Hello,

We run a group of family restaurants and want a child-sized robot waiter that follows a line from the kitchen to the table. It should look the part, with a head, a lit face and two arms holding one tray. It speaks, then waits until the diners have taken their dishes. We need 30 a year.

The food rides in the gastronorm pan we already stock (EN 631 GN 1/1, 530 x 325 mm, 55 mm deep), with up to 6 kg in it. On a level floor the pan must stay within 2 degrees of level, full or empty. Tables differ, so at installation a fitter must be able to set the rim's height over at least 120 mm, with 700 mm inside that range.

The lanes are black with a 30 mm white line. White table marks lie 80 to 115 mm to either side of its middle. Floors are mopped wet, slope up to 2 degrees and have joints up to 3 mm high. We want at least 0.4 m/s. The robot may be 750 mm wide, 1,000 mm long, 1,150 mm high and 60 kg. It must last a five-hour shift at an average of 50 W, and suit our 24 V, 5 A chargers.

Children will be around it. It must halt for anyone standing in its lane, and stop within 250 mm once its stop button is pressed. It must not go over when someone presses down with 150 N on the tray's front edge.

A small sheet-metal and turning shop will build it, with two fitters. Moulded parts and electronics come from outside. Nobody there lays up glass fibre, and all the tooling together may cost 20,000 dollars. We are aiming for 6,000 dollars a robot, complete.

Regards

**Design reasoning**

## A long reach on a small footprint
The tray decides most of this robot. Its middle has to sit well ahead of the body, so 6 kg of food pulls the nose down and takes load off whatever drives. I measure fore and aft from the shoulder axis. The tray's middle is 452 mm ahead and its front edge 615 mm. I allow 50 kg for the empty robot. I estimate its mass centre at 8 mm ahead when empty, which makes 56 mm with a full tray, until parts can be weighed.

Three cases size the machine: a 3 mm joint with a full tray, 150 N on the tray's edge, and food arriving on a level tray.

## Where the driven wheels go
Two driven wheels steer by their difference in speed, and two castors carry the nose. The castors' contact is 158 mm ahead when they trail. With the axle 30 mm behind the shoulders, the tyres carry 102/188 = 54% of the loaded weight.

An axle far back, say at 150 mm, would be steadier but loses its grip. The castors would then carry 367 of 549 N. Lifting 75 mm castors over 3 mm would take 156 N of push from tyres loaded with only 182 N, a friction of 0.86. With the axle at 30 mm the push is 107 N on 298 N, or 0.36. Whether a mopped floor gives that is to be tested; if not, the tyres need a grippier tread.

That push is 107 N x 0.075 m / 2 = 4.0 N m a motor. I choose 24 V, 40 W brushed gearmotors with 50:1 heads, rated 4 N m and 10 N m peak. At 60 rpm a 150 mm wheel gives 0.47 m/s.

The empty robot balances only 38 mm ahead of its axle, so two small tail castors hang 2 mm clear and catch it if it is pushed back.

## Springs that follow the floor but keep the soup level
Rigid wheels could lose contact over a joint. Each drive therefore swings on a pin 90 mm ahead of its axle, about 5 mm down and 8 mm up. Its spring gives 8 N/mm at a 155 mm lever, so 8 x (155/90)² = 24 N/mm at the tyre.

A full tray takes 59 N x 294/188 / 2 = 46 N off each tyre. The rear rises 1.9 mm and the nose dips 0.6 degrees. With all the food at the front wall it dips about 0.85.

The wheel hangs outside the swing plate, so the gearhead's shaft should not carry it. A hollow axle in two 6804 bearings takes the load and slides over that shaft. The outer bearing sees 196 N x 53.5/21 = 499 N standing, and about twice that at full bump.

## Leaning on the tray
About 123 N on the front edge lifts the drive wheels (549 x 102/457). Moving the castors further forward would help, but they must swivel inside the skirt. Instead, three acetal skids reach out to the hem, 5 mm above the floor. The robot tilts about 3 degrees and lands on the middle one. From there it takes roughly 549 N x 183/390 = 260 N to go over.

Two sealed lead batteries suit the cost aim and also act as ballast, 90 mm behind the shoulders. A lithium pack 9 kg lighter would let the wheels lift at about 75 N.

## Arms that are set once
Powered shoulders would have to hold about 44 N m all day, 27 of it from food, for an adjustment made at installation. At this price they go. Both shoulders and both elbows are clamped by hand. The shoulders turn from 15 degrees down to 20 up, and the elbows turn back to keep the tray level. That sets the rim between 601 and 739 mm.

With 150 N on the middle of the edge each shoulder clamp must hold (44 + 92)/2 = 68 N m. Pressed at a corner, one clamp may take up to 22 + 92 = 114 N m. Two M10 screws at 20 N m would hold only 2 x 0.15 x 20 kN x 12.5 mm = 75 N m before counting the jaw's leverage, and that arm might slip. So they are tightened to 40 N m, which gives 40 kN and holds 150 N m. The screws pull 24 mm from the shaft's axis, and the jaw above the shaft is 19.5 mm thick and 50 mm wide beside its slot: 40 kN x 24 mm / (50 x 19.5² / 6 mm³) = 303 MPa. That is beyond the yield point of 6061 aluminium, about 275 MPa, so the clamps are 7075-T6, which yields above 400. Each of four elbow locks needs about 19 N m with the press on the middle. At a corner, 150 N x 0.387 m = 58 N m may fall on one arm, and its two locks then take (10 + 58)/2 = 34 each. Each holds 2 x 0.15 x 5 kN x 27 mm = 40.

Each arm is two 3 mm aluminium plates, 66 mm apart on bars and stays, with thin covers. They are laser-cut and need no tool. They also keep weight off the nose and help the mass limit.

## A steel frame inside, plastic outside
If the torso carried the arms, a 4 mm plastic wall would take the tray's moment. So a 5 mm steel deck, four 20 mm tubes and a 6 mm shoulder beam carry the arms. The leaning case puts 136 N m / 0.215 m / 2 = 316 N on a post, about 2 MPa. Bending in the beam governs, and is still to be worked out for a press at a corner.

The shells then carry little more than the head and the controls. Glass fibre is ruled out by the shop, and injection tools of this size by the tooling budget. The torso is rotation-moulded PA6 and its openings are routed afterwards. The skirt is vacuum-formed ABS; it widens from 200 to about 278 mm half width toward the hem, arches included, so it lifts off its plug. The helmet, jaw, collar and hands are printed in nylon, with no tooling. The head turns by hand in an acetal pinch clamp.

## Seeing the lane and the people in it
Eight reflective sensors, 15 mm apart, look at the line 126 mm ahead of the axle. Two more at 97 mm read the table marks. They sit in a closed tub with a clear window, because the floor is mopped.

Three ultrasonic pairs look ahead. The outer two aim 8 degrees outward, so that the beams should span about 750 mm at the halting distance, 300 mm ahead of the tray. They sit at 288 mm and cannot be relied on for things that overhang at tray height. The tray's trim is therefore a bought switching edge that closes at 5 N.

## Supply, stop and cables
Five hours at 50 W is 250 Wh, from 24 V x 20 Ah = 480 Wh. The stop button drops a relay, which lays a brake resistor across the motor supply while the logic stays on. I estimate 150 mm to stop; 6.2 J over that distance is a mean of 41 N. Down a 2-degree slope gravity takes back 19 N, which makes it 6.2 J / 22 N = 280 mm. Plugging in the charger holds the relay off.

The 2.5 mm² power leads stay below the electronics shelf. Motor leads leave along the swing pivots, where they hardly move. Signal cables from the base climb behind the front posts. The edge's thin lead runs through the left wrist block and shoulder hub.

## Building and service
The base plate gets its stands and sensors first, then the drives, deck, posts, boards and beam. Skirt and torso are bolted together on the bench and lowered over the frame as one. The arms push in from the sides, followed by tray, head and batteries.

The batteries lift out by straps through the rear hatch. A wheel comes off under the hem with the skirt in place.

## Check against the brief
- **Face, speech and waiting:** the LED face, speech module and speaker are in. Nothing senses yet when the dishes are gone; a weight sensor or a button for the diners must be added.
- **Pan and 6 kg:** the pan fits, but needs four holes and stays screwed to the hands. The restaurants must still be asked whether they accept that. Clamps and locks hold by calculation; the glued hands and the tray's screws are to be tested.
- **Level within 2 degrees:** 0.85 at worst from the springs; flex in the arms is to be tested.
- **Rim height:** met, 137 mm of range against 120, with 700 inside it.
- **Line and marks:** the sensors' positions suit them; reading is to be tested.
- **Wet floors:** to be tested. The robot is open below.
- **Slopes and joints:** to be tested. A 3 mm joint uses all the rated torque, and on a 2-degree slope it briefly takes about 4.7 N m a motor; ramps and door sills are out.
- **Speed:** met, 0.47 m/s against 0.4.
- **Size:** met, 658 of 750 wide over the elbow shafts, 898 of 1,000 long, 1,021 of 1,150 high.
- **Mass:** estimated at 50 kg, to be weighed.
- **Five hours at 50 W:** the capacity is there; the draw is to be tested.
- **Chargers:** 24 V and 5 A suit the 6 A charge fuse, but each charger needs a new three-pole plug. It isn't in the model yet; one must come with every robot, and the fitter wires it at installation, with the third pole tied to the return. Whether the chargers suit sealed lead batteries is to be asked.
- **Halting for people:** not met yet, and to be tested. Close to the tray the beams are narrower than the robot. A touch on the edge at full speed still pushes while the robot brakes. Range sensors must be added at tray height, covering the robot's full width, so that it halts before the edge reaches anyone standing there; their number, and the push on anyone who steps in late, have to be found by test.
- **Stopping in 250 mm:** estimated at 150 on a level floor; to be tested, also on a slope. Down 2 degrees it is missed, at 280 by calculation: a stronger brake or a lower top speed must be worked out.
- **150 N on the tray:** by calculation it stands about 260 N in the middle of the edge and 180 N at a corner, to be tested. The robot tilts from 123 N, and dishes may slide; the mat's hold on them is to be tested. Pressed at a corner, one shoulder clamp may take up to 114 N m, and by calculation it holds 150.
- **Robot cost and tooling:** not costed; quotes for 30 a year are needed. The clamps and wrist blocks need milling, which the shop must be asked about. Hand-set arms, lead batteries, laser-cut plates and printed small shells help to keep both down.

The model that follows still lacks the tray-height sensors, the weight sensor or button for the diners, the chargers' plug and the remedy for stopping on a slope. I won't release it for use among guests until they are in and it has passed the tests of halting, stopping and leaning on the tray.

design.py (build123d, millimetres) builds the pieces and their assembly, and ends with product, the parts list, where each made piece names the folder of its shop programs. Its other words: bodies: what moves as one, the first standing still; joins: how the copies of a body hold; joints: a tree, each at 0 in the pose drawn; holds_by: the pair that keeps a setting, or hand, or load; stops: copies that meet at the end of a range; loops: pins that close a linkage; rolls: how it runs on the floor; springs: their two ends; cables: drawn only; order: each copy with the way it comes from, and how far; show: about six seconds of the product at work; along: threaded on before the wire is fixed; carries: the load of its use; yearly: how many are made in a year; spec: the ratings, loads, sizes and flows of such a product; drives: what moves each axis; tools: tool points with their payload. Part 1 of 4:

FILE: design.py
"""Line-following restaurant waiter: two sprung drive wheels under a skirt, a steel frame in a moulded torso
two hand-set arms that hold one tray, and a helmet head with an LED face. Front is -y, the robot's left is +x."""

from functools import cache
from math import acos, asin, atan2, cos, degrees, exp, hypot, radians, sin, sqrt, tan

from build123d import *


LEFT, RIGHT = 1, -1
SIDES = (LEFT, RIGHT)
UP, DOWN, FORE, AFT = (0, 0, 1), (0, 0, -1), (0, -1, 0), (0, 1, 0)
FOOT = (Align.CENTER, Align.CENTER, Align.MIN)
TOP = (Align.CENTER, Align.CENTER, Align.MAX)
PITCH = {3: 0.5, 4: 0.7, 5: 0.8, 6: 1, 8: 1.25, 10: 1.5}
CLEAR = {3: 3.4, 4: 4.5, 5: 5.5, 6: 6.6, 8: 9, 10: 11}
STANDOFF_D, STANDOFF_L, BOARD_T = 4.2, 10, 1.6  # M3 self-clinching standoffs

# Chassis
PLATE, DECK_T, BEAM_T = 4, 5, 6
BASE_Z, DECK_Z, SHELF_Z, BEAM_Z = 70, 130, 505, 609
DECK_TOP, BEAM_TOP = DECK_Z + DECK_T, BEAM_Z + BEAM_T
BASE_W, BASE_FRONT, BASE_REAR, BASE_TONGUE = 336, -114, -20, (72, 120)
TAIL_BAR, TAIL_BODY, TAIL_FRONT = (232, 22), (188, 94), 144
DECK_W, DECK_L, DECK_Y, DECK_NOTCH, TYRE_GAP = 410, 456, 8, (80, 136), 7
PILLAR_D, PILLAR_L, PILLAR_TAP = 16, DECK_Z - BASE_Z - PLATE, 17
BASE_PILLARS = [(76, -32), (-76, -32), (150, -100), (-150, -100)]
TAIL_PILLARS = [(104, 156), (-104, 156), (15, 222), (-15, 222)]
# It stands on its two front castors and its two drive wheels. The tail castors hang 2 clear, and only keep it from tipping back.
# It is rated for indoor floors: slopes to 2 degrees, steps to 3 high
CASTOR, TAIL_CASTOR = (75, 25, 24, 100), (50, 20, 20, 68)  # wheel's diameter and width, trail, height
CASTORS, TAIL_CASTORS = [(66, -182), (-66, -182)], [(60, 200), (-60, 200)]
CASTOR_Z, CASTOR_PLATE, CASTOR_HOLES, CASTOR_T, CASTOR_EAR = CASTOR[3], 60, 46, 2.5, 9
# Three skids reach out to the hem, 5 above the floor. If someone leans on the tray they catch the robot after 3 degrees, and spare the skirt
SKIDS = [(0, -230), (141, -173), (-141, -173)]  # the front of each one's top
SKID_T, SKID_L, SKID_BACK, SKID_TOE, SKID_HEEL, SKID_R, SKID_GAP = 15, 56, 20, 32, 8, 4, 5
SKID_SCREWS, SKID_TAP, SKID_EAR = (12, 44), 17, 22
POST, POST_WALL, POST_ACCESS, POST_X, POST_YS = 20, 2, 9.5, 110, (-95, 120)
POST_L = BEAM_Z - DECK_TOP
POSTS = [(s * POST_X, y) for y in POST_YS for s in SIDES]
SHELF_T, SHELF_LIP, SHELF_BOLT = 3, 26, 14
SHELF_TOP = SHELF_Z + SHELF_T
SHELF_GAP, SHELF_NOTCH = (176, 8), (36, 20)  # room for a hand over the batteries, and for a key under the shoulder clamps
SHELF_WAYS, DECK_WAYS, WAY_D = [(96, -10), (-96, -10)], [(66, -104), (-66, -104)], 35
BEAM_WINDOW = (110, 150)
LOOM_D, LOOM_TIES, LOOM_FEET = 16, (285, 325), [(86, -70), (-86, -70)]  # a loom of cables is tied behind each front post

# Drive and suspension
WHEEL_D, WHEEL_W, TRACK, AXLE_Y = 150, 40, 390, 30
AXLE_Z, WHEEL_X = WHEEL_D / 2, (TRACK - WHEEL_W) / 2
RIM_D, RIM_BORE, WEB_T, WEB_HOLE, WEB_PCD, WHEEL_PCD = 130, 116, 9, 18, 90, 46
PIVOT_Y, PIVOT_Z, PIVOT_D, DROOP, BUMP = AXLE_Y - 90, 100, 12, -3, 5
SWING_X, SWING_T, SWING_R, SWING_EYE = 126, 5, 42, 18
PIVOT_X = SWING_X + SWING_T / 2
STAND_GAP, STAND_W, STAND_BOLTS, STAND_H = 68, 44, 32, 42
STAND_DOWELS, DOWEL_D = [(14, 22), (-14, -22)], 4  # ISO 2338, m6 in H7
STAND_SLOT = (6, 4.1)  # length and width, for the stand's second dowel
PIVOT_PLAY, CLIP_PLAY = 0.4, 0.5  # at each leg of the bent stand: inside to the bush, outside to the clip
SLEEVE_D, SLEEVE_COLLAR, BUSH_D, BUSH_L, BUSH_FLANGE = 22, (28, 4), 16, 12, 2
SLEEVE_L = STAND_GAP - 2 * (BUSH_FLANGE + PIVOT_PLAY)
PIN_L, CLIP_D, CLIP_T = 86, 9, 1.1  # DIN 6799 size 9
GEAR_SQUARE, GEAR_L, GEAR_PCD, GEAR_PILOT, GEAR_SHAFT = 60, 41, 70, 40, 12  # 60 mm gearhead: four M5 on a 70 circle
MOTOR_D, MOTOR_L, ENCODER_L, GEAR_SHAFT_L = 58, 70, 12, 33
HOUSING_X, HOUSING_D, HOUSING_L, HOUSING_FLANGE, HOUSING_FLANGE_T, HOUSING_BORE = SWING_X + SWING_T, 50, 35, 82, 10, 29
BEARING_BORE, BEARING_D, BEARING_W, BEARING_GAP = 20, 32, 7, 14  # 6804-2RS, k6 in N7
BEARING_X = HOUSING_X + HOUSING_L - 2 * BEARING_W - BEARING_GAP
END_FLOAT = 0.15  # so that the clip never preloads the bearings
AXLE_X, AXLE_COLLAR, AXLE_FLANGE, AXLE_FLANGE_T, AXLE_PILOT, AXLE_PILOT_L = 134, 23, 60, 8, 30, 4
AXLE_GROOVE, AXLE_CLIP_T = (19, 1.3), 1.2  # DIN 471 size 20
MOTOR_KEY_X, KEY_L = 148, 14  # DIN 6885 A
SPRING_X, SPRING_Y, SEAT_Z, SEAT_W, SEAT_OUT, SEAT_SLOT = 153, AXLE_Y + 65, 75, 36, WHEEL_X - TYRE_GAP, (15, 12)
SPRING_D, SPRING_WIRE, SPRING_COILS, SPRING_FREE = 24, 2.5, 5, 63  # 24 N/mm at the tyre: level when empty, 0.6 degrees down at the nose with a full tray
SPRING_L = DECK_Z - SEAT_Z - SWING_T
ROD_D, ROD_THIN, ROD_UPPER, ROD_L, PAD_D, PAD_T = 16, 10, 32, 67.5, 18, 4

# Supply and electronics
BATTERY, BATTERY_Y, BATTERY_X, TRAY_T, TRAY_LIP = (77, 181, 167), 90, 38.6, 2, 16
STRAP_W, STRAP_T, STRAP_GRIP = 25, 1.2, (72, 28)  # each battery is lifted by a loop of webbing
TIE_Z, TIE_X, TIE_L = DECK_TOP + TRAY_T, 86, 200
BATTERY_Z = TIE_Z + STRAP_T
BATTERY_TOP = BATTERY_Z + BATTERY[2]
BATTERY_BAR_Z = BATTERY_TOP + STRAP_T
TIE_SLEEVE = (18, 6, BATTERY_BAR_Z - TIE_Z - 7)  # rubber, from nut to bar: takes up the batteries' tolerance
RAIL_Y, RAIL_Z, RAIL_L = POST_YS[0] + POST / 2, 410, 2 * POST_X + POST  # EN 60715 rail, 35 x 7.5, across the front posts: its modules face the hatch
DRIVER, DRIVER_AT = (120, 60), (0, -45)
CONTROLLER, CONTROLLER_AT = (140, 84), (0, 58)
RADIO, RADIO_AT = (46, 30), (80, -52)
VOICE, VOICE_AT = (56, 40), (5, -52)
CONVERTER_AT, CONVERTER_EARS = (-75, -52), 54
LINE_BOARD, LINE_Y, LINE_SCREWS, LINE_PITCH, MARK_X = (220, 44), AXLE_Y - 115, 72, 15, 97
LINE_SPACER, LINE_COVER_H, SHIM_T, SHIMS = 25, 25, 0.8, 3  # the TCRT5000 sensors, good to 15, look from 9 above the floor; shims set the height
LINE_Z = BASE_Z - SHIMS * SHIM_T - LINE_SPACER - LINE_COVER_H
LINE_EYES = [-MARK_X, *(LINE_PITCH * (k - 3.5) for k in range(8)), MARK_X]
LINE_ROW, SENSOR_H, LINE_WAY, GROMMET_D = 11, 7, (0, -52), 9
SHROUD, SHROUD_H, SHROUD_WALL, SHROUD_STRIP, SHROUD_PLAY, WINDOW_T = (226, 50), 16.8, 2.4, (16, SENSOR_H + 0.2), 0.3, 1  # the strip: width, height
SHROUD_Z = LINE_Z - BOARD_T - SHROUD_STRIP[1]
SPEAKER_AT, SPEAKER_HOLES = (0, -106), 52
PANEL_AT, PANEL_CUT, PANEL_PITCH, PANEL_SOCKET, PANEL_PLUG = (-90, 72), (11.2, 15.4), 4.2, (-12, 12), 10  # Mini-Fit Jr, 2 x 3; heights from the shelf's top
BOARD_EDGE, PLUG_H, TALL_PLUGS = 5, 7, {"power": 11, "relay": 12}  # JST XH, for wires to 0.33 mm2; JST VH and Mini-Fit Jr, for wires to 1.3 mm2
# Keyed plugs, on each board's own axes
DRIVER_PLUGS = {"supply": (0, 22), "left motor": (51, 0), "right motor": (-51, 0), "signal": (0, -24)}
CONTROLLER_PLUGS = {"power": (-52, -35), "meter": (-37, -35), "sonar 1": (-20, -35), "sonar 2": (-3, -35), "sonar 3": (14, -35), "voice": (31, -35), "radio": (48, -35),
                    "relay": (-52, 33), "right encoder": (-37, 35), "line": (-18, 35), "face": (2, 35), "driver": (25, 35), "left encoder": (48, 35),
                    "charger": (-60, 8), "edge": (60, 0)}
LINE_PLUG, FACE_PLUG = (0, -15), (0, -30)

SLOPE, TORSO_Z, WALL, EDGE_R = 12, 245, 4, 6
BARREL_Y = 11
# half width, half length, middle y, middle z, slope
BARREL = [(202, 226, BARREL_Y, TORSO_Z, 0), (202, 226, BARREL_Y, 360, 3), (202, 226, BARREL_Y, 475, 6), (201, 224, 9, 590, 9), (194, 215, 0, 709, SLOPE)]
NECK = Location((0, 3, 781), (SLOPE, 0, 0))  # top of the collar lid
LID, LID_T, LID_SCREWS = (161, 178), 2, (140, 155)
COLLAR_BASE, COLLAR_Y, COLLAR_H, COLLAR_WALL = (144, 161), -9, 33, 3
TOP_OPENING, COLLAR_SCREWS = (122, 136), (132, 148)
FLANGE_OPENING, FLANGE_SCREWS, SHELL_HOLE, SHELL_NUT_D = (170, 194), (183, 207), 7, 8
PILLAR_ANGLES = (35, 54, 126, 145, 228, 312)  # each has a clear way from the floor for a driver
SKIRT_PILLARS = [(round(FLANGE_SCREWS[0] * cos(radians(a)), 1), round(BARREL_Y + FLANGE_SCREWS[1] * sin(radians(a)), 1)) for a in PILLAR_ANGLES]
SKIRT_PILLAR_L, SKIRT_PILLAR_FLATS, SKIRT_STUD = TORSO_Z - WALL - DECK_TOP, 14, 13
SKIRT_SPIGOT, SKIRT_SOCKET, SHELL_WASHER = (9, 4), 11, (17, 6.4, 3)  # the deck's holes leave room for the nylon torso to swell
SKIRT_Z, SKIRT_STEPS, SKIRT_EDGE, ARCH_AT = 16, 28, 8, 33
# z, half width, front, back, height of the wheel arch, its half angle
SKIRT = [(SKIRT_Z, 249, -270, 280, 45, 40), (70, 243, -263, 274, 45, 38), (120, 232, -251, 265, 46, 34), (160, 218, -236, 254, 42, 30),
         (185, 207, -223, 245, 30, 26), (205, 202, -216, 239, 12, 23), (225, 201, -214, 237, 2, 22), (TORSO_Z, 200, -213, 236, 0, 22)]
HATCH_R, HATCH_Y, HATCH_Z, HATCH_T, HATCH_GAP, SEAL_T = 190, 47.5, 415, 1.5, 4.3, 8
HATCH_INSIDE = HATCH_R + HATCH_GAP
SEAL_R = HATCH_INSIDE - SEAL_T  # foam, drawn free: the hatch squeezes it by 26 to 40%, as far as its spacers allow
HATCH_OPENING, HATCH, SEAL, SEAL_OPENING = (276, 236), (57, 280), (61.5, 296), (46, 236)  # the last three: half angle, height
HATCH_SCREWS = [(a, h) for h in (-100, 100) for a in (-52.5, 52.5)]
SONAR_Z, SONAR_ANGLES, SONAR_PITCH, SONAR_D = 288, (-37, 0, 37), 26, 16  # HC-SR04
SONAR_AIMS, SONAR_BORE = (-8, 0, 8), (6, 12)  # all three look down the lane; their holes run from so far outside the wall's face to so far in
STOP, SWITCH, START, SOCKET = range(4)
CONTROL_Z, CONTROL_ANGLES = 600, (-22, -9, -35, 3)  # stop button, power switch, start button, charging socket
CONTROL_HOLES, CONTROL_DEPTHS = (22.3, 22.3, 22.3, 16.2), (45, 40, 40, 24)
METER, METER_BODY = (80, 34), (70, 20)
METER_AT = Location((0, -186.6, 688.35), (41.5, 0, 0))

SHOULDER_Z, SHOULDER_R, ELBOW, ELBOW_R = 645, 45, (-228, -13), 42
ELBOW_Y, ELBOW_Z = ELBOW[0], SHOULDER_Z + ELBOW[1]
SHOULDER_RANGE, ELBOW_RANGE = (-15, 20), 20
ARM_X, ARM_W, ARM_T, COVER_T, COVER_END = 233, 72, 3, 1.5, -216
ARM_MID, ARM_GAP = ARM_X + ARM_W / 2, ARM_W - 2 * ARM_T
TOP_KINK, TOP_KINK_R, LOW_KINK, LOW_KINK_R = (-122, 16), 60, (-128, -61), 120
TOP_BARS, LOW_BARS = (-24, -72, -148, -203), (-24, -98, -203)
BAR_W, BAR_H, BAR_OFFSET, BAR_DOWN, BAR_TAP, COVER_SCREW = 16, 12, 4, 7, 7, 8
ARM_SPACERS, ARM_SPACER_D, ARM_SPACER_TAP = [(26, 26), (26, -26)], 10, 11
ARM_STAYS = [(37, 0), (-2, -38), (-31, -27), (-35, 12), (-68, -46), (-108, 10), (-144, -2), (-150, -37), (-172, -50)]
ARM_STAY_D = 6
HUB_X, SHOULDER_D, SHOULDER_T, SHOULDER_BOSS, SHOULDER_PCD = 206, 78, 13, 44, 53
HUB_KEY, HUB_KEY_X, HUB_KEY_DEEP, HUB_PRESS = (8, 7, 22), 221.5, 4, 20  # DIN 6885 A; it enters the hub before the press fit begins
HUB_FACE, HUB_RELIEF = 64, 3.5  # room for the inner plate's screw heads
RING_D, RING_BORE, RING_OUT, SHAFT_WAY = 80, 72, 217.5, 46  # with room for the nylon torso to swell
SHAFT_D, SHAFT_BAR, SHAFT_X = 25, 28, 71
SHAFT_TAP, SHAFT_WASHER, SHAFT_DRAW = 20, (30, 10.5, 2.5), 0.5  # an M10 end screw draws the hub against the shaft's shoulder
CLAMP_X, CLAMP, CLAMP_SCREWS, CLAMP_FEET, CLAMP_SLIT = 104, (64, 72, 62), (11, 24), (52, 50), 2
CLAMP_AXIS = SHOULDER_Z - BEAM_TOP
STOP_D, STOP_L, STOP_THREAD, STOP_SEAT = 10, 40, 13, 2  # ISO 7379 shoulder screw, M8: with it out, the arm draws off
UNIT_BOLTS, UNIT_HOLE, UNIT_ANGLE, UNIT_T, UNIT_H, ELBOW_D = 48, 7, 75, 5.5, 17, 12  # KFL001 flange bearing
CHEEK_T, CHEEK_GAP, CHEEK_R, CHEEK_FRONT, CHEEK_H = 4, 4, 26, 61, 74
LOCK_R, LOCK_T, LOCK_PAD_D, LOCK_WASHER = 27, 6, 18, (10, 6.4, 1)
BLOCK_W, BLOCK_FRONT, BLOCK_REAR, BLOCK_H, BLOCK_SCREWS = ARM_GAP - 2 * (CHEEK_T + CHEEK_GAP), 57, 38, 70, 46
BLOCK_FACE, BLOCK_CONE = 52, 30  # round the wrist, the block's front falls away as a cone
WRIST_D, WRIST_L, WRIST_SPIGOT, WRIST_SCREWS, STEM_D, STEM_L = 48, 60, 14, 15, 18, 100
WRIST_Y = ELBOW_Y - BLOCK_FRONT
HAND_Y = WRIST_Y - WRIST_L
# along the hand: y, middle x, middle z, half thickness, half height
PALM = [(0, 0, 0, 27, 28), (-18, 3, 4, 33, 37), (-36, 6, 5, 35, 40), (-54, 9, 4, 34, 37), (-72, 11, 2, 31, 33), (-90, 11, 1, 28, 29), (-108, 7, 0, 22, 24), (-124, 0, 0, 12, 16)]
# each: its curve, and its radius at root and tip
FINGERS = [([(20, -48, 17), (32, -84, 18), (32, -114, 17), (14, -138, 15), (-23, -148, 14)], 14, 10),
           ([(22, -48, 3), (33, -86, 3), (31, -116, 2), (11, -138, 0), (-23, -146, -1)], 13, 9.5),
           ([(18, -48, -10), (27, -83, -10), (24, -110, -11), (6, -130, -13), (-23, -137, -14)], 12.5, 9.5),
           ([(10, -44, -18), (18, -75, -21), (15, -101, -22), (0, -118, -23), (-21, -124, -24)], 11.5, 8.5),
           ([(2, -22, 15), (3, -44, 27), (7, -70, 34), (9, -98, 36), (8, -126, 36)], 20, 13)]  # the last is the thumb
TRAY, TRAY_RIM, TRAY_DEPTH, TRAY_DRAFT, TRAY_WALL, TRAY_EDGE = (530, 325), 15, 55, 14, 0.7, 3  # EN 631 GN 1/1-55
TRAY_Y, TRAY_Z, TRAY_CORNER = -452, 660, 8
TRAY_SCREWS, TRAY_SCREW_DOWN, TRAY_INSERT, TRAY_WASHER = (-385, -435), 14, 10, (12, 5.3, 1.6)
GUARD_T, GUARD_LIP, GUARD_L = 1.6, 3, 104  # a soft trim on the tray's edge, ahead of the hands
LEAD_HOLE, LEAD_AT_WRIST, LEAD_AT_HUB = 3.5, (-20.5, 17.5), (-17.5, 0)  # the trim's lip is a switch, whose lead runs through the left arm
MAT, MAT_R, MAT_T = (442, 238), 22, 1.5

# Head, measured from the top of the collar lid
HEAD_TURN, NECK_RANGE = -13, 45
HEAD = NECK * Rot(0, 0, HEAD_TURN)
EGG, EGG_AT, EGG_LEAN, HEAD_WALL = (138, 140, 136), (7, 100), 0.167, 3
HEAD_GAP, JAW_FLOOR, SEAM_Z = 8, 4, 72
JAW = [(92, 105, 3, HEAD_GAP), (118, 124, 2, 40)]
VISOR_T, VISOR_TILT, VISOR_OUT, VISOR_HALF, VISOR_HIGH, VISOR_SCREW = 2, 33, 112, 132, 71.5, 122
VISOR_BENDS, VISOR_FLAT, LEDGE = ((205, 20), (98, 34)), 2.5, 7
FACE_T, FACE_Z, FACE_Y, FACE_ANGLE, FACE_W, FACE_FLOOR, FACE_L, FACE_R = 1.5, 98, -63, 62, 196, 54, 122, 3
FACE_POSTS = [(40, -78), (-40, -78)]
EYE, EYE_T, EYE_X, EYE_UP, EYE_SCREWS, FACE_BOARD, FACE_STANDOFF = 60, 9, 39, 50, (50, 68), (156, 76), 4.5
NECK_D, NECK_BORE, NECK_FLANGE, NECK_PCD, NECK_L = 50, 40, 96, 80, 36
NECK_CLAMP, NECK_CLAMP_T, NECK_SCREWS, NECK_PIN_Z = (136, 86), 15, [(57, -14), (-57, -14), (-57, 14)], -20
NECK_STOP_R, NECK_BOLT_Y, NECK_WASHER = 34, 34, 1


# ---------------------------------------------------------------- helpers

def at(point, way=UP, x=None):
    """A place whose z points along way."""
    return Plane(point, x_dir=x, z_dir=way).location


def polar(r, angle, centre=(0, 0)):
    return centre[0] + r * cos(radians(angle)), centre[1] + r * sin(radians(angle))


def circle_of(d, count, start=0):
    return [polar(d / 2, start + 360 * k / count) for k in range(count)]


def corners(w, l, centre=(0, 0)):
    return [(centre[0] + i * w / 2, centre[1] + j * l / 2) for j in (-1, 1) for i in (-1, 1)]


def board_holes(size, centre=(0, 0)):
    return corners(size[0] - 2 * BOARD_EDGE, size[1] - 2 * BOARD_EDGE, centre)


def on(points, z, way=UP):
    return [at((x, y, z), way, (1, 0, 0)) for x, y in points]


def punch(points, d):
    """Round holes in the open sketch."""
    with Locations(*points):
        Circle(d / 2, mode=Mode.SUBTRACT)


def bore(places, d, deep):
    """Holes in the open part, down from each place."""
    with Locations(*places):
        Cylinder(d / 2, deep, align=TOP, mode=Mode.SUBTRACT)


def tap(places, d, deep):
    """Blind threads, drilled three pitches deeper."""
    bore(places, d, deep)
    bore(places, round(d - PITCH[d], 1), deep + 3 * PITCH[d])


def lathe(outside, inside=None):
    """The half section of a round piece, from (diameter, z) corners."""
    inside = inside or [(0, outside[0][1]), (0, outside[-1][1])]
    return Face(Wire.make_polygon([(d / 2, 0, z) for d, z in [*outside, *inside[::-1]]]))


def rod(d, length, c=0.5):
    return [(d - 2 * c, 0), (d, c), (d, length - c), (d - 2 * c, length)]


def hole(d, length, c=0.5):
    return [(d + 2 * c, 0), (d, c), (d, length - c), (d + 2 * c, length)]


def oval(a, b, y, z, slope=0):
    """An ellipse of a by b in plan, which rises toward the rear by slope."""
    t = radians(slope)
    return Wire([Edge.make_ellipse(b / cos(t), a, Plane((0, y, z), (0, cos(t), sin(t)), (0, -sin(t), cos(t))))])


def on_ellipse(size, angles, y=0):
    return [(size[0] * cos(radians(a)), y + size[1] * sin(radians(a))) for a in angles]


def keyseat(z, d, width, deep, length=KEY_L):
    """A DIN 6885 A seat on the +x side of a shaft along z."""
    with BuildSketch(Plane.YZ.offset(d / 2 - deep)) as seat:
        with Locations((0, z)):
            SlotOverall(length, width, rotation=90)
    extrude(seat.sketch, deep + 1, mode=Mode.SUBTRACT)


# ---------------------------------------------------------------- chassis

CASTOR_BOLTS, TAIL_BOLTS = ([p for c in castors for p in corners(CASTOR_HOLES, CASTOR_HOLES, c)] for castors in (CASTORS, TAIL_CASTORS))
STAND_HOLES = [(s * (PIVOT_X + i * STAND_BOLTS / 2), PIVOT_Y) for s in SIDES for i in (-1, 1)]
DOWELS = [(s * PIVOT_X - y, PIVOT_Y + x) for s in SIDES for x, y in STAND_DOWELS]
LINE_POSTS = [(s * LINE_SCREWS, LINE_Y - LINE_ROW) for s in SIDES]
SPEAKER_BOLTS = corners(SPEAKER_HOLES, SPEAKER_HOLES, SPEAKER_AT)
TIES = [(s * TIE_X, BATTERY_Y) for s in SIDES]
RODS = [(s * SPRING_X, SPRING_Y) for s in SIDES]
SKID_BOLTS = [(x, y + back) for x, y in SKIDS for back in SKID_SCREWS]
DECK_STANDOFFS = board_holes(DRIVER, DRIVER_AT)
SHELF_STANDOFFS = board_holes(CONTROLLER, CONTROLLER_AT) + board_holes(VOICE, VOICE_AT) + board_holes(RADIO, RADIO_AT)
CONVERTER_HOLES = [(CONVERTER_AT[0] + s * CONVERTER_EARS / 2, CONVERTER_AT[1]) for s in SIDES]
CLAMP_HOLES = [p for s in SIDES for p in corners(*CLAMP_FEET, (s * CLAMP_X, 0))]
CLAMP_BOLTS = [(s * CLAMP_SCREWS[0], CLAMP_SCREWS[1]) for s in SIDES]
BEAM_BOLTS = [(s * CLAMP_X + x, y) for s in SIDES for x, y in CLAMP_BOLTS]


def make_base_plate():
    with BuildPart() as part:
        with BuildSketch() as plan:
            with Locations((0, BASE_REAR)):
                for size in ((BASE_W, BASE_REAR - BASE_FRONT), BASE_TONGUE):
                    Rectangle(*size, align=(Align.CENTER, Align.MAX))
            fillet(plan.vertices(), 6)
            punch(BASE_PILLARS, CLEAR[6])
            punch(DOWELS, DOWEL_D)
            punch(STAND_HOLES, CLEAR[8])
            punch(LINE_POSTS + SPEAKER_BOLTS, CLEAR[4])
            punch([LINE_WAY], WAY_D)
            punch([SPEAKER_AT, *(polar(17, a, SPEAKER_AT) for a in range(0, 360, 60))], 11)  # sound holes
        extrude(amount=PLATE)
    return part.part


def make_tail_plate():
    with BuildPart() as part:
        with BuildSketch() as plan:
            with Locations((0, TAIL_FRONT)):
                for size in (TAIL_BAR, TAIL_BODY):
                    Rectangle(*size, align=(Align.CENTER, Align.MIN))
            fillet(plan.vertices(), 6)
            punch(TAIL_BOLTS + TAIL_PILLARS, CLEAR[6])
        extrude(amount=PLATE)
    return part.part


def make_deck():
    with BuildPart() as part:
        with BuildSketch():
            with Locations((0, DECK_Y)):
                SlotOverall(DECK_L, DECK_W, rotation=90)
            with Locations(*[(x, y + SKID_L / 2) for x, y in SKIDS]):
                SlotOverall(SKID_L, SKID_EAR, rotation=90)
            with Locations(*CASTORS):
                RectangleRounded(CASTOR_HOLES + 2 * CASTOR_EAR, CASTOR_HOLES + 2 * CASTOR_EAR, CASTOR_EAR)
            with Locations(*[(s * (WHEEL_X - TYRE_GAP + DECK_NOTCH[0] / 2), AXLE_Y) for s in SIDES]):
                RectangleRounded(*DECK_NOTCH, 10, mode=Mode.SUBTRACT)
            punch(BASE_PILLARS + TAIL_PILLARS + CASTOR_BOLTS + SKID_BOLTS + RODS + TIES, CLEAR[6])
            punch(POSTS, CLEAR[8])
            punch(SKIRT_PILLARS, SKIRT_SOCKET)
            punch(DECK_STANDOFFS, STANDOFF_D)
            punch(DECK_WAYS, WAY_D)
        extrude(amount=DECK_T)
    return part.part


SKID_TAPS = [at((back, 0, SKID_T / 2), AFT) for back in SKID_SCREWS]


@cache
def skid_outline():
    """As seen from the left, from the front of its top."""
    sole = SKID_GAP - DECK_Z
    with BuildSketch() as side:
        Polygon((0, 0), (-SKID_TOE, sole), (-SKID_HEEL, sole), (SKID_L, -SKID_BACK), (SKID_L, 0), align=None)
        fillet(side.vertices().group_by(Axis.Y)[0], SKID_R)
    return side.sketch


def make_skid():
    with BuildPart() as part:
        extrude(skid_outline(), SKID_T)
        tap(SKID_TAPS, 6, SKID_TAP)
    return part.part


def pillar(d, length, thread, deep):
    with BuildPart() as part:
        revolve(lathe(rod(d, length)), Axis.Z)
        tap([at((0, 0, 0), DOWN), at((0, 0, length))], thread, deep)
    return part.part


def make_pillar():
    return pillar(PILLAR_D, PILLAR_L, 6, PILLAR_TAP)


STUD_TOP = SKIRT_PILLAR_L + SKIRT_STUD
SKIRT_PILLAR_OUT = [(SKIRT_SPIGOT[0] - 1.6, -SKIRT_SPIGOT[1]), (SKIRT_SPIGOT[0], 0.8 - SKIRT_SPIGOT[1]), (SKIRT_SPIGOT[0], 0), (SKIRT_PILLAR_FLATS - 0.5, 0),
                    (SKIRT_PILLAR_FLATS + 2.5, 1), (SKIRT_PILLAR_FLATS + 2.5, SKIRT_PILLAR_L - 1), (SKIRT_PILLAR_FLATS - 0.5, SKIRT_PILLAR_L),
                    (6, SKIRT_PILLAR_L), (6, STUD_TOP - 0.8), (4.4, STUD_TOP)]


def make_skirt_pillar():
    """Its stud bolts skirt and torso together on the bench; its spigot then finds the deck, and a screw from below holds it."""
    with BuildPart() as part:
        revolve(lathe(SKIRT_PILLAR_OUT), Axis.Z)
        with BuildSketch(Plane.XY.offset(-SKIRT_SPIGOT[1])):
            RegularPolygon(SKIRT_PILLAR_FLATS / 2, 6, major_radius=False)
        extrude(amount=SKIRT_SPIGOT[1] + STUD_TOP, mode=Mode.INTERSECT)
        tap([at((0, 0, -SKIRT_SPIGOT[1]), DOWN)], 6, PILLAR_TAP)
    return part.part


POST_HOLES = [at((0, POST / 2, z - DECK_TOP), AFT) for z in (SHELF_Z - SHELF_BOLT, RAIL_Z)]


def make_post():
    with BuildPart() as part:
        with BuildSketch():
            RectangleRounded(POST, POST, POST_WALL)
            Rectangle(POST - 2 * POST_WALL, POST - 2 * POST_WALL, mode=Mode.SUBTRACT)
        extrude(amount=POST_L)
        bore(POST_HOLES, CLEAR[5], POST)
        bore(POST_HOLES, POST_ACCESS, POST / 2)  # the screw's head passes the outer wall
    return part.part


SHELF_W, SHELF_YS = 2 * POST_X + POST, (POST_YS[0] + POST / 2, POST_YS[1] - POST / 2)


def channel(width, height, t, r, y=0):
    """The section of a bent U across x, standing on z = 0 and open upward."""
    with BuildSketch(Plane.YZ) as section:
        with Locations((y, 0)):
            RectangleRounded(width, 4 * height, r + t, align=(Align.CENTER, Align.MIN))
        with Locations((y, t)):
            RectangleRounded(width - 2 * t, 4 * height, r, align=(Align.CENTER, Align.MIN), mode=Mode.SUBTRACT)
        with Locations((y, 0)):
            Rectangle(width + 2, 2 * height, mode=Mode.INTERSECT)
    return section.sketch


def make_shelf():
    front, rear = SHELF_YS
    with BuildPart() as part:
        extrude(channel(rear - front, SHELF_LIP + SHELF_T, SHELF_T, SHELF_T, (front + rear) / 2), SHELF_W / 2, both=True)
        mirror(about=Plane.XY.offset(SHELF_T / 2), mode=Mode.REPLACE)
        with BuildSketch(Plane.XY.offset(SHELF_T)):
            with Locations((0, rear)):
                RectangleRounded(SHELF_GAP[0], 2 * SHELF_GAP[1], 1.5)
            with Locations(*[(s * SHELF_W / 2, CLAMP_SCREWS[1]) for s in SIDES]):
                RectangleRounded(2 * SHELF_NOTCH[0], SHELF_NOTCH[1], 8)
            with Locations(PANEL_AT):
                Rectangle(*PANEL_CUT)
        extrude(amount=-SHELF_LIP - SHELF_T, mode=Mode.SUBTRACT)
        bore(on(SHELF_STANDOFFS, SHELF_T), STANDOFF_D, SHELF_T)
        bore(on(CONVERTER_HOLES, SHELF_T), CLEAR[4], SHELF_T)
        bore(on(SHELF_WAYS, SHELF_T), WAY_D, SHELF_T)
        bore([at((s * POST_X, rear, -SHELF_BOLT), AFT) for s in SIDES], CLEAR[5], rear - front)
    return part.part


def make_shoulder_beam():
    with BuildPart() as part:
        with BuildSketch() as plan:
            with Locations((0, sum(POST_YS) / 2)):
                Rectangle(2 * POST_X + 26, POST_YS[1] - POST_YS[0] + 26)
            Rectangle(2 * CLAMP_X + CLAMP[0] + 10, CLAMP[1] + 30)
            fillet(plan.vertices(), 8)
            with Locations((0, sum(POST_YS) / 2)):
                RectangleRounded(*BEAM_WINDOW, 20, mode=Mode.SUBTRACT)
            punch(POSTS, CLEAR[8])
            punch(CLAMP_HOLES, CLEAR[6])
            punch(BEAM_BOLTS, CLEAR[10])
        extrude(amount=BEAM_T)
    return part.part


def make_battery_tray():
    with BuildPart() as part:
        extrude(channel(BATTERY[1] + 4 * TRAY_T + 1, TRAY_LIP, TRAY_T, TRAY_T), TIE_X + 10, both=True)
        bore(on([(x, 0) for x, y in TIES], TRAY_T), CLEAR[6], TRAY_T)
    return part.part


def make_battery_bar():
    with BuildPart() as part:
        with BuildSketch():
            RectangleRounded(2 * TIE_X + 22, 30, 8)
            punch([(x, 0) for x, y in TIES], CLEAR[6])
        extrude(amount=PLATE)
    return part.part


# ---------------------------------------------------------------- drive

def stand_slot():
    """It points at the round dowel hole: that one places the stand, and the slot only keeps it from turning."""
    (x0, y0), (x1, y1) = STAND_DOWELS
    with BuildSketch() as slot:
        with Locations((x1, y1)):
            SlotOverall(*STAND_SLOT, rotation=degrees(atan2(y0 - y1, x0 - x1)))
    return slot.sketch


def make_pivot_stand():
    """A U along its own x; the pin runs along its own y."""
    with BuildPart() as part:
        extrude(channel(STAND_GAP + 2 * PLATE, STAND_H, PLATE, PLATE), STAND_W / 2, both=True)
        fillet(part.edges().filter_by(Axis.Y).group_by(Axis.Z)[-1], 10)
        bore(on([(0, s * STAND_BOLTS / 2) for s in SIDES], PLATE), CLEAR[8], PLATE)
        bore(on(STAND_DOWELS[:1], PLATE), DOWEL_D, PLATE)
        extrude(stand_slot(), PLATE, mode=Mode.SUBTRACT)
        bore([at((0, STAND_GAP, PIVOT_Z - BASE_Z - PLATE), AFT)], PIVOT_D, 2 * STAND_GAP)
    return part.part


CLIP_AT = [(PIN_L - STAND_GAP) / 2 - PLATE - CLIP_PLAY - CLIP_T - 0.05, (PIN_L + STAND_GAP) / 2 + PLATE + CLIP_PLAY]
PIN_FIT = PIVOT_D - 0.04


def make_pivot_pin():
    with BuildPart() as part:
        revolve(lathe(rod(PIN_FIT, PIN_L)), Axis.Z)
        for z in CLIP_AT:
            revolve(lathe([(20, z), (20, z + CLIP_T + 0.05)], [(CLIP_D, z), (CLIP_D, z + CLIP_T + 0.05)]), Axis.Z, mode=Mode.SUBTRACT)
    return part.part


SLEEVE_SEAT = (SLEEVE_L + SWING_T) / 2
SLEEVE_OUT = [*rod(SLEEVE_D, SLEEVE_L)[:2], (SLEEVE_D, SLEEVE_SEAT), (SLEEVE_COLLAR[0], SLEEVE_SEAT), (SLEEVE_COLLAR[0], SLEEVE_SEAT + SLEEVE_COLLAR[1]),
              (SLEEVE_D, SLEEVE_SEAT + SLEEVE_COLLAR[1]), *rod(SLEEVE_D, SLEEVE_L)[2:]]


def make_pivot_sleeve():
    """Its collar places it and holds it square on the swing plate while it is welded."""
    with BuildPart() as part:
        revolve(lathe(SLEEVE_OUT, hole(BUSH_D, SLEEVE_L)), Axis.Z)
    return part.part


GEAR_BOLTS = circle_of(GEAR_PCD, 4, 45)
WHEEL_BOLTS = circle_of(WHEEL_PCD, 4, 45)


def make_left_swing_plate():
    """Origin on the axle, at the plate's inner face; the spring's seat is folded outward."""
    pivot, seat, r = (PIVOT_Y - AXLE_Y, PIVOT_Z - AXLE_Z), SPRING_Y - AXLE_Y, SWING_T
    z = SEAT_Z - AXLE_Z
    fold, rear, front = z + r + SWING_T, seat + SEAT_W / 2, seat - SEAT_W / 2
    with BuildPart() as part:
        with BuildSketch(Plane.YZ):
            Circle(SWING_R)
            with Locations(pivot):
                Circle(SWING_EYE)
            Polygon((pivot[0], pivot[1] - SWING_EYE), (0, pivot[1] - SWING_EYE), (0, fold + 8), (front, fold + 8), (front, fold), (rear, fold), (rear, fold + 22),
                    (0, SWING_R + 1), (pivot[0], pivot[1] + SWING_EYE), align=None)
            punch([pivot], SLEEVE_D + 0.2)
            punch([(0, 0)], GEAR_PILOT + 0.2)
            punch(GEAR_BOLTS, CLEAR[5])
        extrude(amount=SWING_T)
        with BuildSketch(Plane.XZ.offset(-rear)):
            with Locations((0, z)):
                RectangleRounded(100, 50, r + SWING_T, align=Align.MIN)
            with Locations((SWING_T, z + SWING_T)):
                RectangleRounded(100, 50, r, align=Align.MIN, mode=Mode.SUBTRACT)
            with Locations((0, z)):
                Rectangle(SEAT_OUT - SWING_X, fold - z, align=Align.MIN, mode=Mode.INTERSECT)
        extrude(amount=SEAT_W)
        with BuildSketch(Plane.XY.offset(z)):
            with Locations((SPRING_X - SWING_X, seat)):
                SlotOverall(*SEAT_SLOT, rotation=90)
        extrude(amount=SWING_T, mode=Mode.SUBTRACT)
    return part.part


def make_right_swing_plate():
    with BuildPart() as part:
        add(mirror(make_left_swing_plate(), Plane.YZ, mode=Mode.PRIVATE))
    return part.part


HOUSING_OUT = [(HOUSING_FLANGE - 1, 0), (HOUSING_FLANGE, 0.5), (HOUSING_FLANGE, HOUSING_FLANGE_T - 0.5), (HOUSING_FLANGE - 1, HOUSING_FLANGE_T),
               (HOUSING_D, HOUSING_FLANGE_T), (HOUSING_D, HOUSING_L - 0.5), (HOUSING_D - 1, HOUSING_L)]
HOUSING_SEATS, HOUSING_FIT = (BEARING_X + BEARING_W + END_FLOAT - HOUSING_X, HOUSING_L - BEARING_W), BEARING_D - 0.02
HOUSING_IN = [(GEAR_PILOT + 1.05, 0), (GEAR_PILOT + 0.05, 0.5), (GEAR_PILOT + 0.05, 3), (HOUSING_FIT + 1, 3), (HOUSING_FIT, 3.5), (HOUSING_FIT, HOUSING_SEATS[0]),
              *((HOUSING_BORE, z) for z in HOUSING_SEATS), (HOUSING_FIT, HOUSING_SEATS[1]), (HOUSING_FIT, HOUSING_L - 0.5), (HOUSING_FIT + 1, HOUSING_L)]


def make_axle_housing():
    with BuildPart() as part:
        revolve(lathe(HOUSING_OUT, HOUSING_IN), Axis.Z)
        bore(on(GEAR_BOLTS, HOUSING_FLANGE_T), 5, HOUSING_FLANGE_T)
    return part.part


SEAT_1, SEAT_FIT, SEAT_RELIEF = BEARING_X - AXLE_X, BEARING_BORE + 0.008, BEARING_BORE - 0.03
SEAT_2, AXLE_FACE = SEAT_1 + BEARING_W + BEARING_GAP, WHEEL_X - AXLE_X
AXLE_BACK, AXLE_L, GROOVE_AT = AXLE_FACE - AXLE_FLANGE_T, AXLE_FACE + AXLE_PILOT_L, SEAT_1 - AXLE_GROOVE[1]
AXLE_OUT = [(SEAT_RELIEF - 1, 0), (SEAT_RELIEF, 0.5), (SEAT_RELIEF, GROOVE_AT), (SEAT_FIT, SEAT_1), (SEAT_FIT, SEAT_2 + BEARING_W), (AXLE_COLLAR, SEAT_2 + BEARING_W),
            (AXLE_COLLAR, AXLE_BACK), (AXLE_FLANGE - 1, AXLE_BACK), (AXLE_FLANGE, AXLE_BACK + 0.5), (AXLE_FLANGE, AXLE_FACE - 0.5), (AXLE_FLANGE - 1, AXLE_FACE),
            (AXLE_PILOT - 0.05, AXLE_FACE), (AXLE_PILOT - 0.05, AXLE_L - 0.5), (AXLE_PILOT - 1.05, AXLE_L)]
AXLE_KEYWAY = (4, 7.8)  # DIN 6885: width, reach from the axis


def make_axle():
    """Hollow: it slides over the gearhead's shaft and key, and the wheel is screwed to its flange."""
    with BuildPart() as part:
        revolve(lathe(AXLE_OUT, hole(GEAR_SHAFT, AXLE_L)), Axis.Z)
        revolve(lathe(*([(d, GROOVE_AT), (d, SEAT_1)] for d in (AXLE_COLLAR, AXLE_GROOVE[0]))), Axis.Z, mode=Mode.SUBTRACT)
        Box(*AXLE_KEYWAY[::-1], AXLE_L, align=(Align.MIN, Align.CENTER, Align.MIN), mode=Mode.SUBTRACT)
        bore(on(WHEEL_BOLTS, AXLE_FACE), 6, AXLE_FLANGE_T)
    return part.part


WHEEL_OUT = rod(RIM_D, WHEEL_W, 1)
WHEEL_RECESS = [(AXLE_PILOT + 1, 0), (AXLE_PILOT, 0.5), (AXLE_PILOT, AXLE_PILOT_L + 0.5)]  # blind, so that it shuts the axle's bore against mop water
WHEEL_CUP = [(RIM_BORE, WEB_T), (RIM_BORE, WHEEL_W - 1), (RIM_BORE + 2, WHEEL_W)]
WEB_HOLES = circle_of(WEB_PCD, 6)


def make_wheel():
    """It comes off with the skirt on. With its side of the robot jacked up, its screws are reached under the hem; it moves 5 out, off the pilot, and drops."""
    with BuildPart() as part:
        revolve(lathe(WHEEL_OUT, [*WHEEL_RECESS, (0, WHEEL_RECESS[-1][1]), (0, WEB_T), *WHEEL_CUP]), Axis.Z)
        bore(on(WHEEL_BOLTS, WEB_T), CLEAR[6], WEB_T)
        bore(on(WEB_HOLES, WEB_T), WEB_HOLE, WEB_T)
    return part.part


def make_tyre():
    with BuildPart() as part:
        Cylinder(WHEEL_D / 2, WHEEL_W, align=FOOT)
        fillet(part.edges().filter_by(GeomType.CIRCLE), 6)
        bore([at((0, 0, WHEEL_W))], RIM_D, WHEEL_W)
    return part.part


ROD_OUT = [(ROD_THIN - 1, 0), (ROD_THIN, 0.5), (ROD_THIN, ROD_L - ROD_UPPER), (ROD_D, ROD_L - ROD_UPPER), (ROD_D, ROD_L - 0.5), (ROD_D - 1, ROD_L)]


def make_guide_rod():
    with BuildPart() as part:
        revolve(lathe(ROD_OUT), Axis.Z)
        tap([at((0, 0, 0), DOWN), at((0, 0, ROD_L))], 6, PILLAR_TAP)
    return part.part


def ring(d, inside, length):
    with BuildPart() as part:
        Cylinder(d / 2, length, align=FOOT)
        bore([at((0, 0, length))], inside, length)
    return part.part


def make_stop_pad():
    return ring(PAD_D, ROD_THIN, PAD_T)


def make_spring():
    return ring(SPRING_D, SPRING_D - 2 * SPRING_WIRE, SPRING_L)


# ---------------------------------------------------------------- shells

COLLAR_SEAT = NECK * Pos(0, COLLAR_Y, -COLLAR_H)
LID_HOLES = on_ellipse(LID_SCREWS, range(0, 360, 45))
COLLAR_HOLES = on_ellipse(COLLAR_SCREWS, (22.5, 157.5, 247.5, 292.5))


@cache
def torso_skin(wall=0):
    """Barrel and shoulder cone, or with a wall the room in them."""
    rows = [(a - wall, b - wall, y, z, slope) for a, b, y, z, slope in BARREL]
    rows[0] = (*rows[0][:3], TORSO_Z + wall, 0)
    rows[-1] = (*rows[-1][:2], 0.1 * wall, BARREL[-1][3] - 0.42 * wall, SLOPE)
    top = COLLAR_SEAT * Pos(0, 0, -wall) * oval(COLLAR_BASE[0] + 2 - wall / 3, COLLAR_BASE[1] + 2 - wall / 3, 0, 0)
    with BuildPart() as part:
        add(Solid.make_loft([oval(*row) for row in rows]))
        add(Solid.make_loft([oval(*rows[-1]), top], ruled=True))
        fillet([e for e in part.edges() if e.is_closed], EDGE_R - wall)
    return part.part


def on_barrel(angle, z, way):
    """A place on the front (way -1) or the back (way 1) of the barrel, facing out."""
    a, b, y = BARREL[0][:3]
    ray = Axis((0, y, z), (a * sin(radians(angle)), way * b * cos(radians(angle)), 0))
    point, normal = torso_skin().find_intersection_points(ray)[-1]
    return at(point, normal, Vector(UP) - normal * normal.Z)


def on_hatch(angle, height, out):
    t = radians(angle)
    return at(((HATCH_R + out) * sin(t), HATCH_Y + (HATCH_R + out) * cos(t), HATCH_Z + height), (sin(t), cos(t), 0), UP)


SONARS = [at(on_barrel(a, SONAR_Z, -1).position, (*polar(1, aim - 90), 0), UP) for a, aim in zip(SONAR_ANGLES, SONAR_AIMS)]
SONAR_EYES = [p * Pos(s * SONAR_PITCH / 2, 0, SONAR_BORE[0]) for p in SONARS for s in SIDES]
CONTROLS = [on_barrel(a, CONTROL_Z, 1) for a in CONTROL_ANGLES]
METER_CUT = (METER_BODY[0] + 0.4, 20.4, -184.5)  # width, length in plan, middle y
INSERT_AT = -1


def opening(size, corner=None):
    """An oval or a rounded rectangle to cut from a shell."""
    with BuildSketch() as cut:
        RectangleRounded(*size, corner) if corner else Ellipse(*size)
    return cut.sketch


FOOT_CUT, TOP_CUT, HATCH_CUT, METER_WINDOW = opening(FLANGE_OPENING), opening(TOP_OPENING), opening(HATCH_OPENING, 20), opening(METER_CUT[:2], 4.5)
FOOT_AT, TOP_AT, METER_CUT_AT = (0, BARREL_Y, TORSO_Z), tuple(COLLAR_SEAT.position), (0, METER_CUT[2], METER_AT.position.Z)
# The torso's round holes: places on its outer face, and their size
TORSO_HOLES = [(on(SKIRT_PILLARS, TORSO_Z, DOWN), SHELL_NUT_D), ([COLLAR_SEAT * Pos(x, y) for x, y in COLLAR_HOLES], 5),
               ([on_hatch(a, h, INSERT_AT) for a, h in HATCH_SCREWS], 5), *(([place], d) for place, d in zip(CONTROLS, CONTROL_HOLES)),
               ([at((s * (BARREL[3][0] - 2), 0, SHOULDER_Z), (s, 0, 0)) for s in SIDES], SHAFT_WAY)]

def make_torso():
    with BuildPart() as part:
        add(torso_skin())
        add(torso_skin(WALL), mode=Mode.SUBTRACT)
        for centre, cut, reach in ((FOOT_AT, FOOT_CUT, WALL + 1), (TOP_AT, TOP_CUT, 40), (METER_CUT_AT, METER_WINDOW, 22)):
            extrude(Pos(centre) * cut, reach, both=True, mode=Mode.SUBTRACT)
        extrude(at((0, HATCH_Y, HATCH_Z), AFT, (1, 0, 0)) * HATCH_CUT, HATCH_R + 20, mode=Mode.SUBTRACT)
        for places, d in TORSO_HOLES:
            bore([p * Pos(0, 0, 3) for p in places], d, WALL + 6)
        bore(SONAR_EYES, SONAR_D + 0.2, sum(SONAR_BORE))
    return part.part


def skirt_row(z):
    """The skirt's row at any height, on curves that pass through SKIRT and never overshoot it."""
    k = max(0, min(len(SKIRT) - 2, sum(row[0] <= z for row in SKIRT) - 1))
    rates = [[(v - u) / (b[0] - a[0]) for u, v in zip(a, b)] for a, b in zip(SKIRT, SKIRT[1:])]
    slopes = [rates[0], *([2 * p * q / (p + q) if p * q > 0 else 0 for p, q in zip(a, b)] for a, b in zip(rates, rates[1:])), rates[-1]]
    h = SKIRT[k + 1][0] - SKIRT[k][0]
    t = (z - SKIRT[k][0]) / h
    return [(1 + 2 * t) * (1 - t) ** 2 * a + t * (1 - t) ** 2 * h * p + t * t * (3 - 2 * t) * b + t * t * (t - 1) * h * q
            for a, b, p, q in zip(SKIRT[k], SKIRT[k + 1], slopes[k], slopes[k + 1])][1:]


def skirt_radius(t, z):
    """From the barrel's axis: an oval, and a wheel arch on each side."""
    a, front, back, arch, spread = skirt_row(z)
    b = back - BARREL_Y if sin(t) > 0 else BARREL_Y - front
    return 1 / hypot(cos(t) / a, sin(t) / b) + arch * exp(-abs(1.3 * (degrees(asin(sin(t))) - ARCH_AT + 2) / spread) ** 2.6)


def skirt_point(t, z, wall):
    u, v = t, z
    for _ in range(4 if wall else 1):  # the outer point whose normal comes out here, one wall further in
        r = skirt_radius(u, v)
        rise, turn = skirt_radius(u, v + 0.5) - skirt_radius(u, v - 0.5), (skirt_radius(u + 0.005, v) - skirt_radius(u - 0.005, v)) * 100 / r
        step = wall / sqrt(1 + rise ** 2 + turn ** 2)
        u, v = t - step * turn / r, z - step * rise
    return (r - step) * cos(t), BARREL_Y + (r - step) * sin(t), z


def skirt_ring(z, wall):
    return Wire([Edge.make_spline([skirt_point(radians(90 + 5 * k), z, wall) for k in range(72)], periodic=True, parameters=list(range(73)))])


@cache
def skirt_skin(wall=0):
    """The flare and its rounded shoulder, or with a wall the room under them."""
    low, high, r = SKIRT_Z - 1.5 * wall, TORSO_Z - SKIRT_EDGE, SKIRT_EDGE - wall
    flare = [skirt_ring(low + (high - low) * k / SKIRT_STEPS, wall) for k in range(SKIRT_STEPS + 1)]
    edge = [flare[-1], *(skirt_ring(high + r * sin(radians(a)), SKIRT_EDGE - r * cos(radians(a))) for a in range(15, 91, 15))]
    with BuildPart() as part:
        add(Solid.make_loft(flare))
        add(Solid.make_loft(edge))
    return part.part


def make_skirt():
    with BuildPart() as part:
        add(skirt_skin())
        add(skirt_skin(WALL), mode=Mode.SUBTRACT)
        extrude(Pos(FOOT_AT) * FOOT_CUT, WALL + 1, both=True, mode=Mode.SUBTRACT)
        bore(on(SKIRT_PILLARS, TORSO_Z + 1), SHELL_HOLE, WALL + 2)
    return part.part


def curved_panel(r, t, half_angle, height, corner):
    """A rolled panel about z, facing +y."""
    with BuildPart() as part:
        with BuildSketch(Plane.XZ.rotated((0, 0, 90 - half_angle))):
            with Locations((r + t / 2, 0)):
                Rectangle(t, height)
        revolve(axis=Axis.Z, revolution_arc=2 * half_angle)
        fillet(part.edges().filter_by(lambda e: abs(e.length - t) < 1e-3), corner)
    return part.part


HATCH_AT = Pos(0, HATCH_Y, HATCH_Z)
HATCH_VENTS = [(a, 70 + 14 * k) for a in range(-20, 21, 5) for k in range(3)]  # above the batteries, for charging gas and heat


def make_hatch():
    with BuildPart() as part:
        add(curved_panel(HATCH_INSIDE, HATCH_T, *HATCH, 20))
        bore([HATCH_AT.inverse() * on_hatch(a, h, 8) for a, h in HATCH_SCREWS], CLEAR[4] + 0.5, 8)
        bore([HATCH_AT.inverse() * on_hatch(a, h, 8) for a, h in HATCH_VENTS], 6, 8)
    return part.part


def make_hatch_seal():
    """Trims the hatch's edge, and keeps it from rattling. The robot is not watertight: it is open below."""
    with BuildPart() as part:
        add(curved_panel(SEAL_R, SEAL_T, *SEAL, 28))
        add(curved_panel(SEAL_R - 1, SEAL_T + 2, *SEAL_OPENING, 20), mode=Mode.SUBTRACT)
        bore([HATCH_AT.inverse() * on_hatch(a, h, 8) for a, h in HATCH_SCREWS], 7.4, 14)
    return part.part


def make_shoulder_ring():
    """Saddled to the barrel; drawn for the left side, about the shoulder's axis."""
    with BuildPart() as part:
        with BuildSketch(Plane.YZ.offset(RING_OUT)):
            Circle(RING_D / 2)
            Circle(RING_BORE / 2, mode=Mode.SUBTRACT)
        extrude(amount=-30)
        chamfer(part.edges().filter_by(GeomType.CIRCLE).group_by(Axis.X)[-1].sort_by(SortBy.RADIUS)[-1], 1)
        add(Pos(0.05, 0, -SHOULDER_Z) * torso_skin(), mode=Mode.SUBTRACT)
    return part.part


def make_left_shoulder_ring():
    return make_shoulder_ring()


def make_right_shoulder_ring():
    with BuildPart() as part:
        add(mirror(make_shoulder_ring(), Plane.YZ, mode=Mode.PRIVATE))
    return part.part


def make_collar():
    """Measured from the top of the lid."""
    def flare(wall):
        return Solid.make_loft([oval(COLLAR_BASE[0] - wall, COLLAR_BASE[1] - wall, COLLAR_Y, -COLLAR_H), oval(LID[0] - wall, LID[1] - wall, 0, -LID_T)], ruled=True)

    with BuildPart() as part:
        add(flare(0))
        with BuildPart(mode=Mode.SUBTRACT):
            add(flare(COLLAR_WALL))
            split(bisect_by=Plane.XY.offset(COLLAR_WALL - COLLAR_H))
            with BuildSketch(Plane.XY.offset(-LID_T)):  # lugs for the lid's screws
                for x, y in LID_HOLES:
                    with Locations(Location((x, y), degrees(atan2(y, x)))):
                        with Locations((-8, 0)):
                            SlotOverall(50, 16, align=(Align.MIN, Align.CENTER))
            extrude(amount=-7, mode=Mode.SUBTRACT)
        with BuildSketch(Plane.XY.offset(-COLLAR_H)):
            with Locations((0, COLLAR_Y)):
                Ellipse(*TOP_OPENING)
        extrude(amount=COLLAR_WALL + 1, mode=Mode.SUBTRACT)
        bore(on(LID_HOLES, -LID_T), 5, 7)
        bore(on([(x, y + COLLAR_Y) for x, y in COLLAR_HOLES], COLLAR_WALL - COLLAR_H), CLEAR[4], COLLAR_WALL)
    return part.part


def make_collar_lid():
    with BuildPart() as part:
        with BuildSketch():
            Ellipse(*LID)
            punch(LID_HOLES + NECK_SCREWS, CLEAR[4])
            punch([(0, 0)], NECK_D + 1)
        extrude(amount=LID_T)
    return part.part


SHROUD_HOLES, GROMMET_AT = [(x, -LINE_ROW) for x, y in LINE_POSTS], (LINE_PLUG[0], -LINE_PLUG[1])


def make_sensor_shroud():
    """A tub round the whole line board. The board lies on a strip whose pockets keep room light off the sensors."""
    with BuildPart() as part:
        with BuildSketch():
            RectangleRounded(*SHROUD, 2 + SHROUD_WALL)
        extrude(amount=SHROUD_H)
        with BuildSketch(Plane.XY.offset(SHROUD_WALL)):
            RectangleRounded(*(size - 2 * SHROUD_WALL for size in SHROUD), 2)
        extrude(amount=SHROUD_H, mode=Mode.SUBTRACT)
        with Locations((0, -LINE_ROW)):
            Box(SHROUD[0] - SHROUD_WALL, *SHROUD_STRIP, align=FOOT)
        with BuildSketch():
            with Locations(*[(x, -LINE_ROW) for x in LINE_EYES]):
                RectangleRounded(8, 12, 1)
        extrude(amount=SHROUD_STRIP[1], mode=Mode.SUBTRACT)
        bore(on(SHROUD_HOLES, SHROUD_STRIP[1]), CLEAR[4], SHROUD_STRIP[1])
    return part.part


def make_sensor_window():
    """Glued under the pockets, close to the lenses. A damp cloth that the robot drives over wipes it."""
    with BuildPart() as part:
        with BuildSketch():
            with Locations((0, -LINE_ROW)):
                RectangleRounded(LINE_BOARD[0], SHROUD_STRIP[0] + 6, 3)
            punch(SHROUD_HOLES, CLEAR[4])
        extrude(amount=WINDOW_T)
    return part.part


def make_sensor_cover():
    """Its rim hangs over the shroud's, so that splashes run off; its two bosses press the board down."""
    room = [size + 2 * SHROUD_PLAY for size in SHROUD]
    with BuildPart() as part:
        with BuildSketch():
            RectangleRounded(*(size + 2 * SHROUD_WALL for size in room), 2 + 2 * SHROUD_WALL + SHROUD_PLAY)
        extrude(amount=LINE_COVER_H)
        with BuildSketch():
            RectangleRounded(*room, 2 + SHROUD_WALL + SHROUD_PLAY)
            punch(SHROUD_HOLES, 10)
        extrude(amount=LINE_COVER_H - SHROUD_WALL, mode=Mode.SUBTRACT)
        bore(on(SHROUD_HOLES, LINE_COVER_H), CLEAR[4], LINE_COVER_H)
        bore(on([GROMMET_AT], LINE_COVER_H), GROMMET_D, SHROUD_WALL)
    return part.part


def board(size, holes, d=3.2):
    with BuildPart() as part:
        with BuildSketch():
            RectangleRounded(*size, 2)
            punch(holes, d)
        extrude(amount=BOARD_T)
    return part.part


def make_controller_board():
    return board(CONTROLLER, board_holes(CONTROLLER))


def make_driver_board():
    return board(DRIVER, board_holes(DRIVER))


LINE_HOLES = [(x, LINE_ROW) for x, y in LINE_POSTS]


def make_line_board():
    with BuildPart() as part:
        add(board(LINE_BOARD, LINE_HOLES, 4.3))
        bore(on([(x + s * 1.9, LINE_ROW) for x in LINE_EYES for s in SIDES], BOARD_T), 2.5, BOARD_T)  # for the sensors' clips
    return part.part


FACE_HOLES = [p for s in SIDES for p in corners(*EYE_SCREWS, (s * EYE_X, 0))]


def make_face_board():
    return board(FACE_BOARD, FACE_HOLES)


# ---------------------------------------------------------------- arms
# Plates, covers and cheeks are drawn as seen from the left: their x is the robot's y, their y its z.

def touch(point, centre, r, side):
    """Where a line from the point touches the circle."""
    dx, dy = point[0] - centre[0], point[1] - centre[1]
    return polar(r, degrees(atan2(dy, dx) + side * acos(r / hypot(dx, dy))), centre)


TOP_LINE = [touch(TOP_KINK, (0, 0), SHOULDER_R, -1), TOP_KINK, touch(TOP_KINK, ELBOW, ELBOW_R, 1)]
LOW_LINE = [touch(LOW_KINK, (0, 0), SHOULDER_R, 1), LOW_KINK, touch(LOW_KINK, ELBOW, ELBOW_R, -1)]


def on_edge(line, x, turn):
    """A place on the arm's edge, with y pointing out."""
    (x0, y0), (x1, y1) = line[:2] if x > line[1][0] else line[1:]
    return Location((x, y0 + (y1 - y0) * (x - x0) / (x1 - x0)), degrees(atan2(y0 - y1, x0 - x1)) + turn)


BARS = [on_edge(TOP_LINE, x, 0) for x in TOP_BARS] + [on_edge(LOW_LINE, x, 180) for x in LOW_BARS]
PLATE_SCREWS = [tuple((p * Pos(BAR_OFFSET, -BAR_DOWN)).position)[:2] for p in BARS] + ARM_STAYS
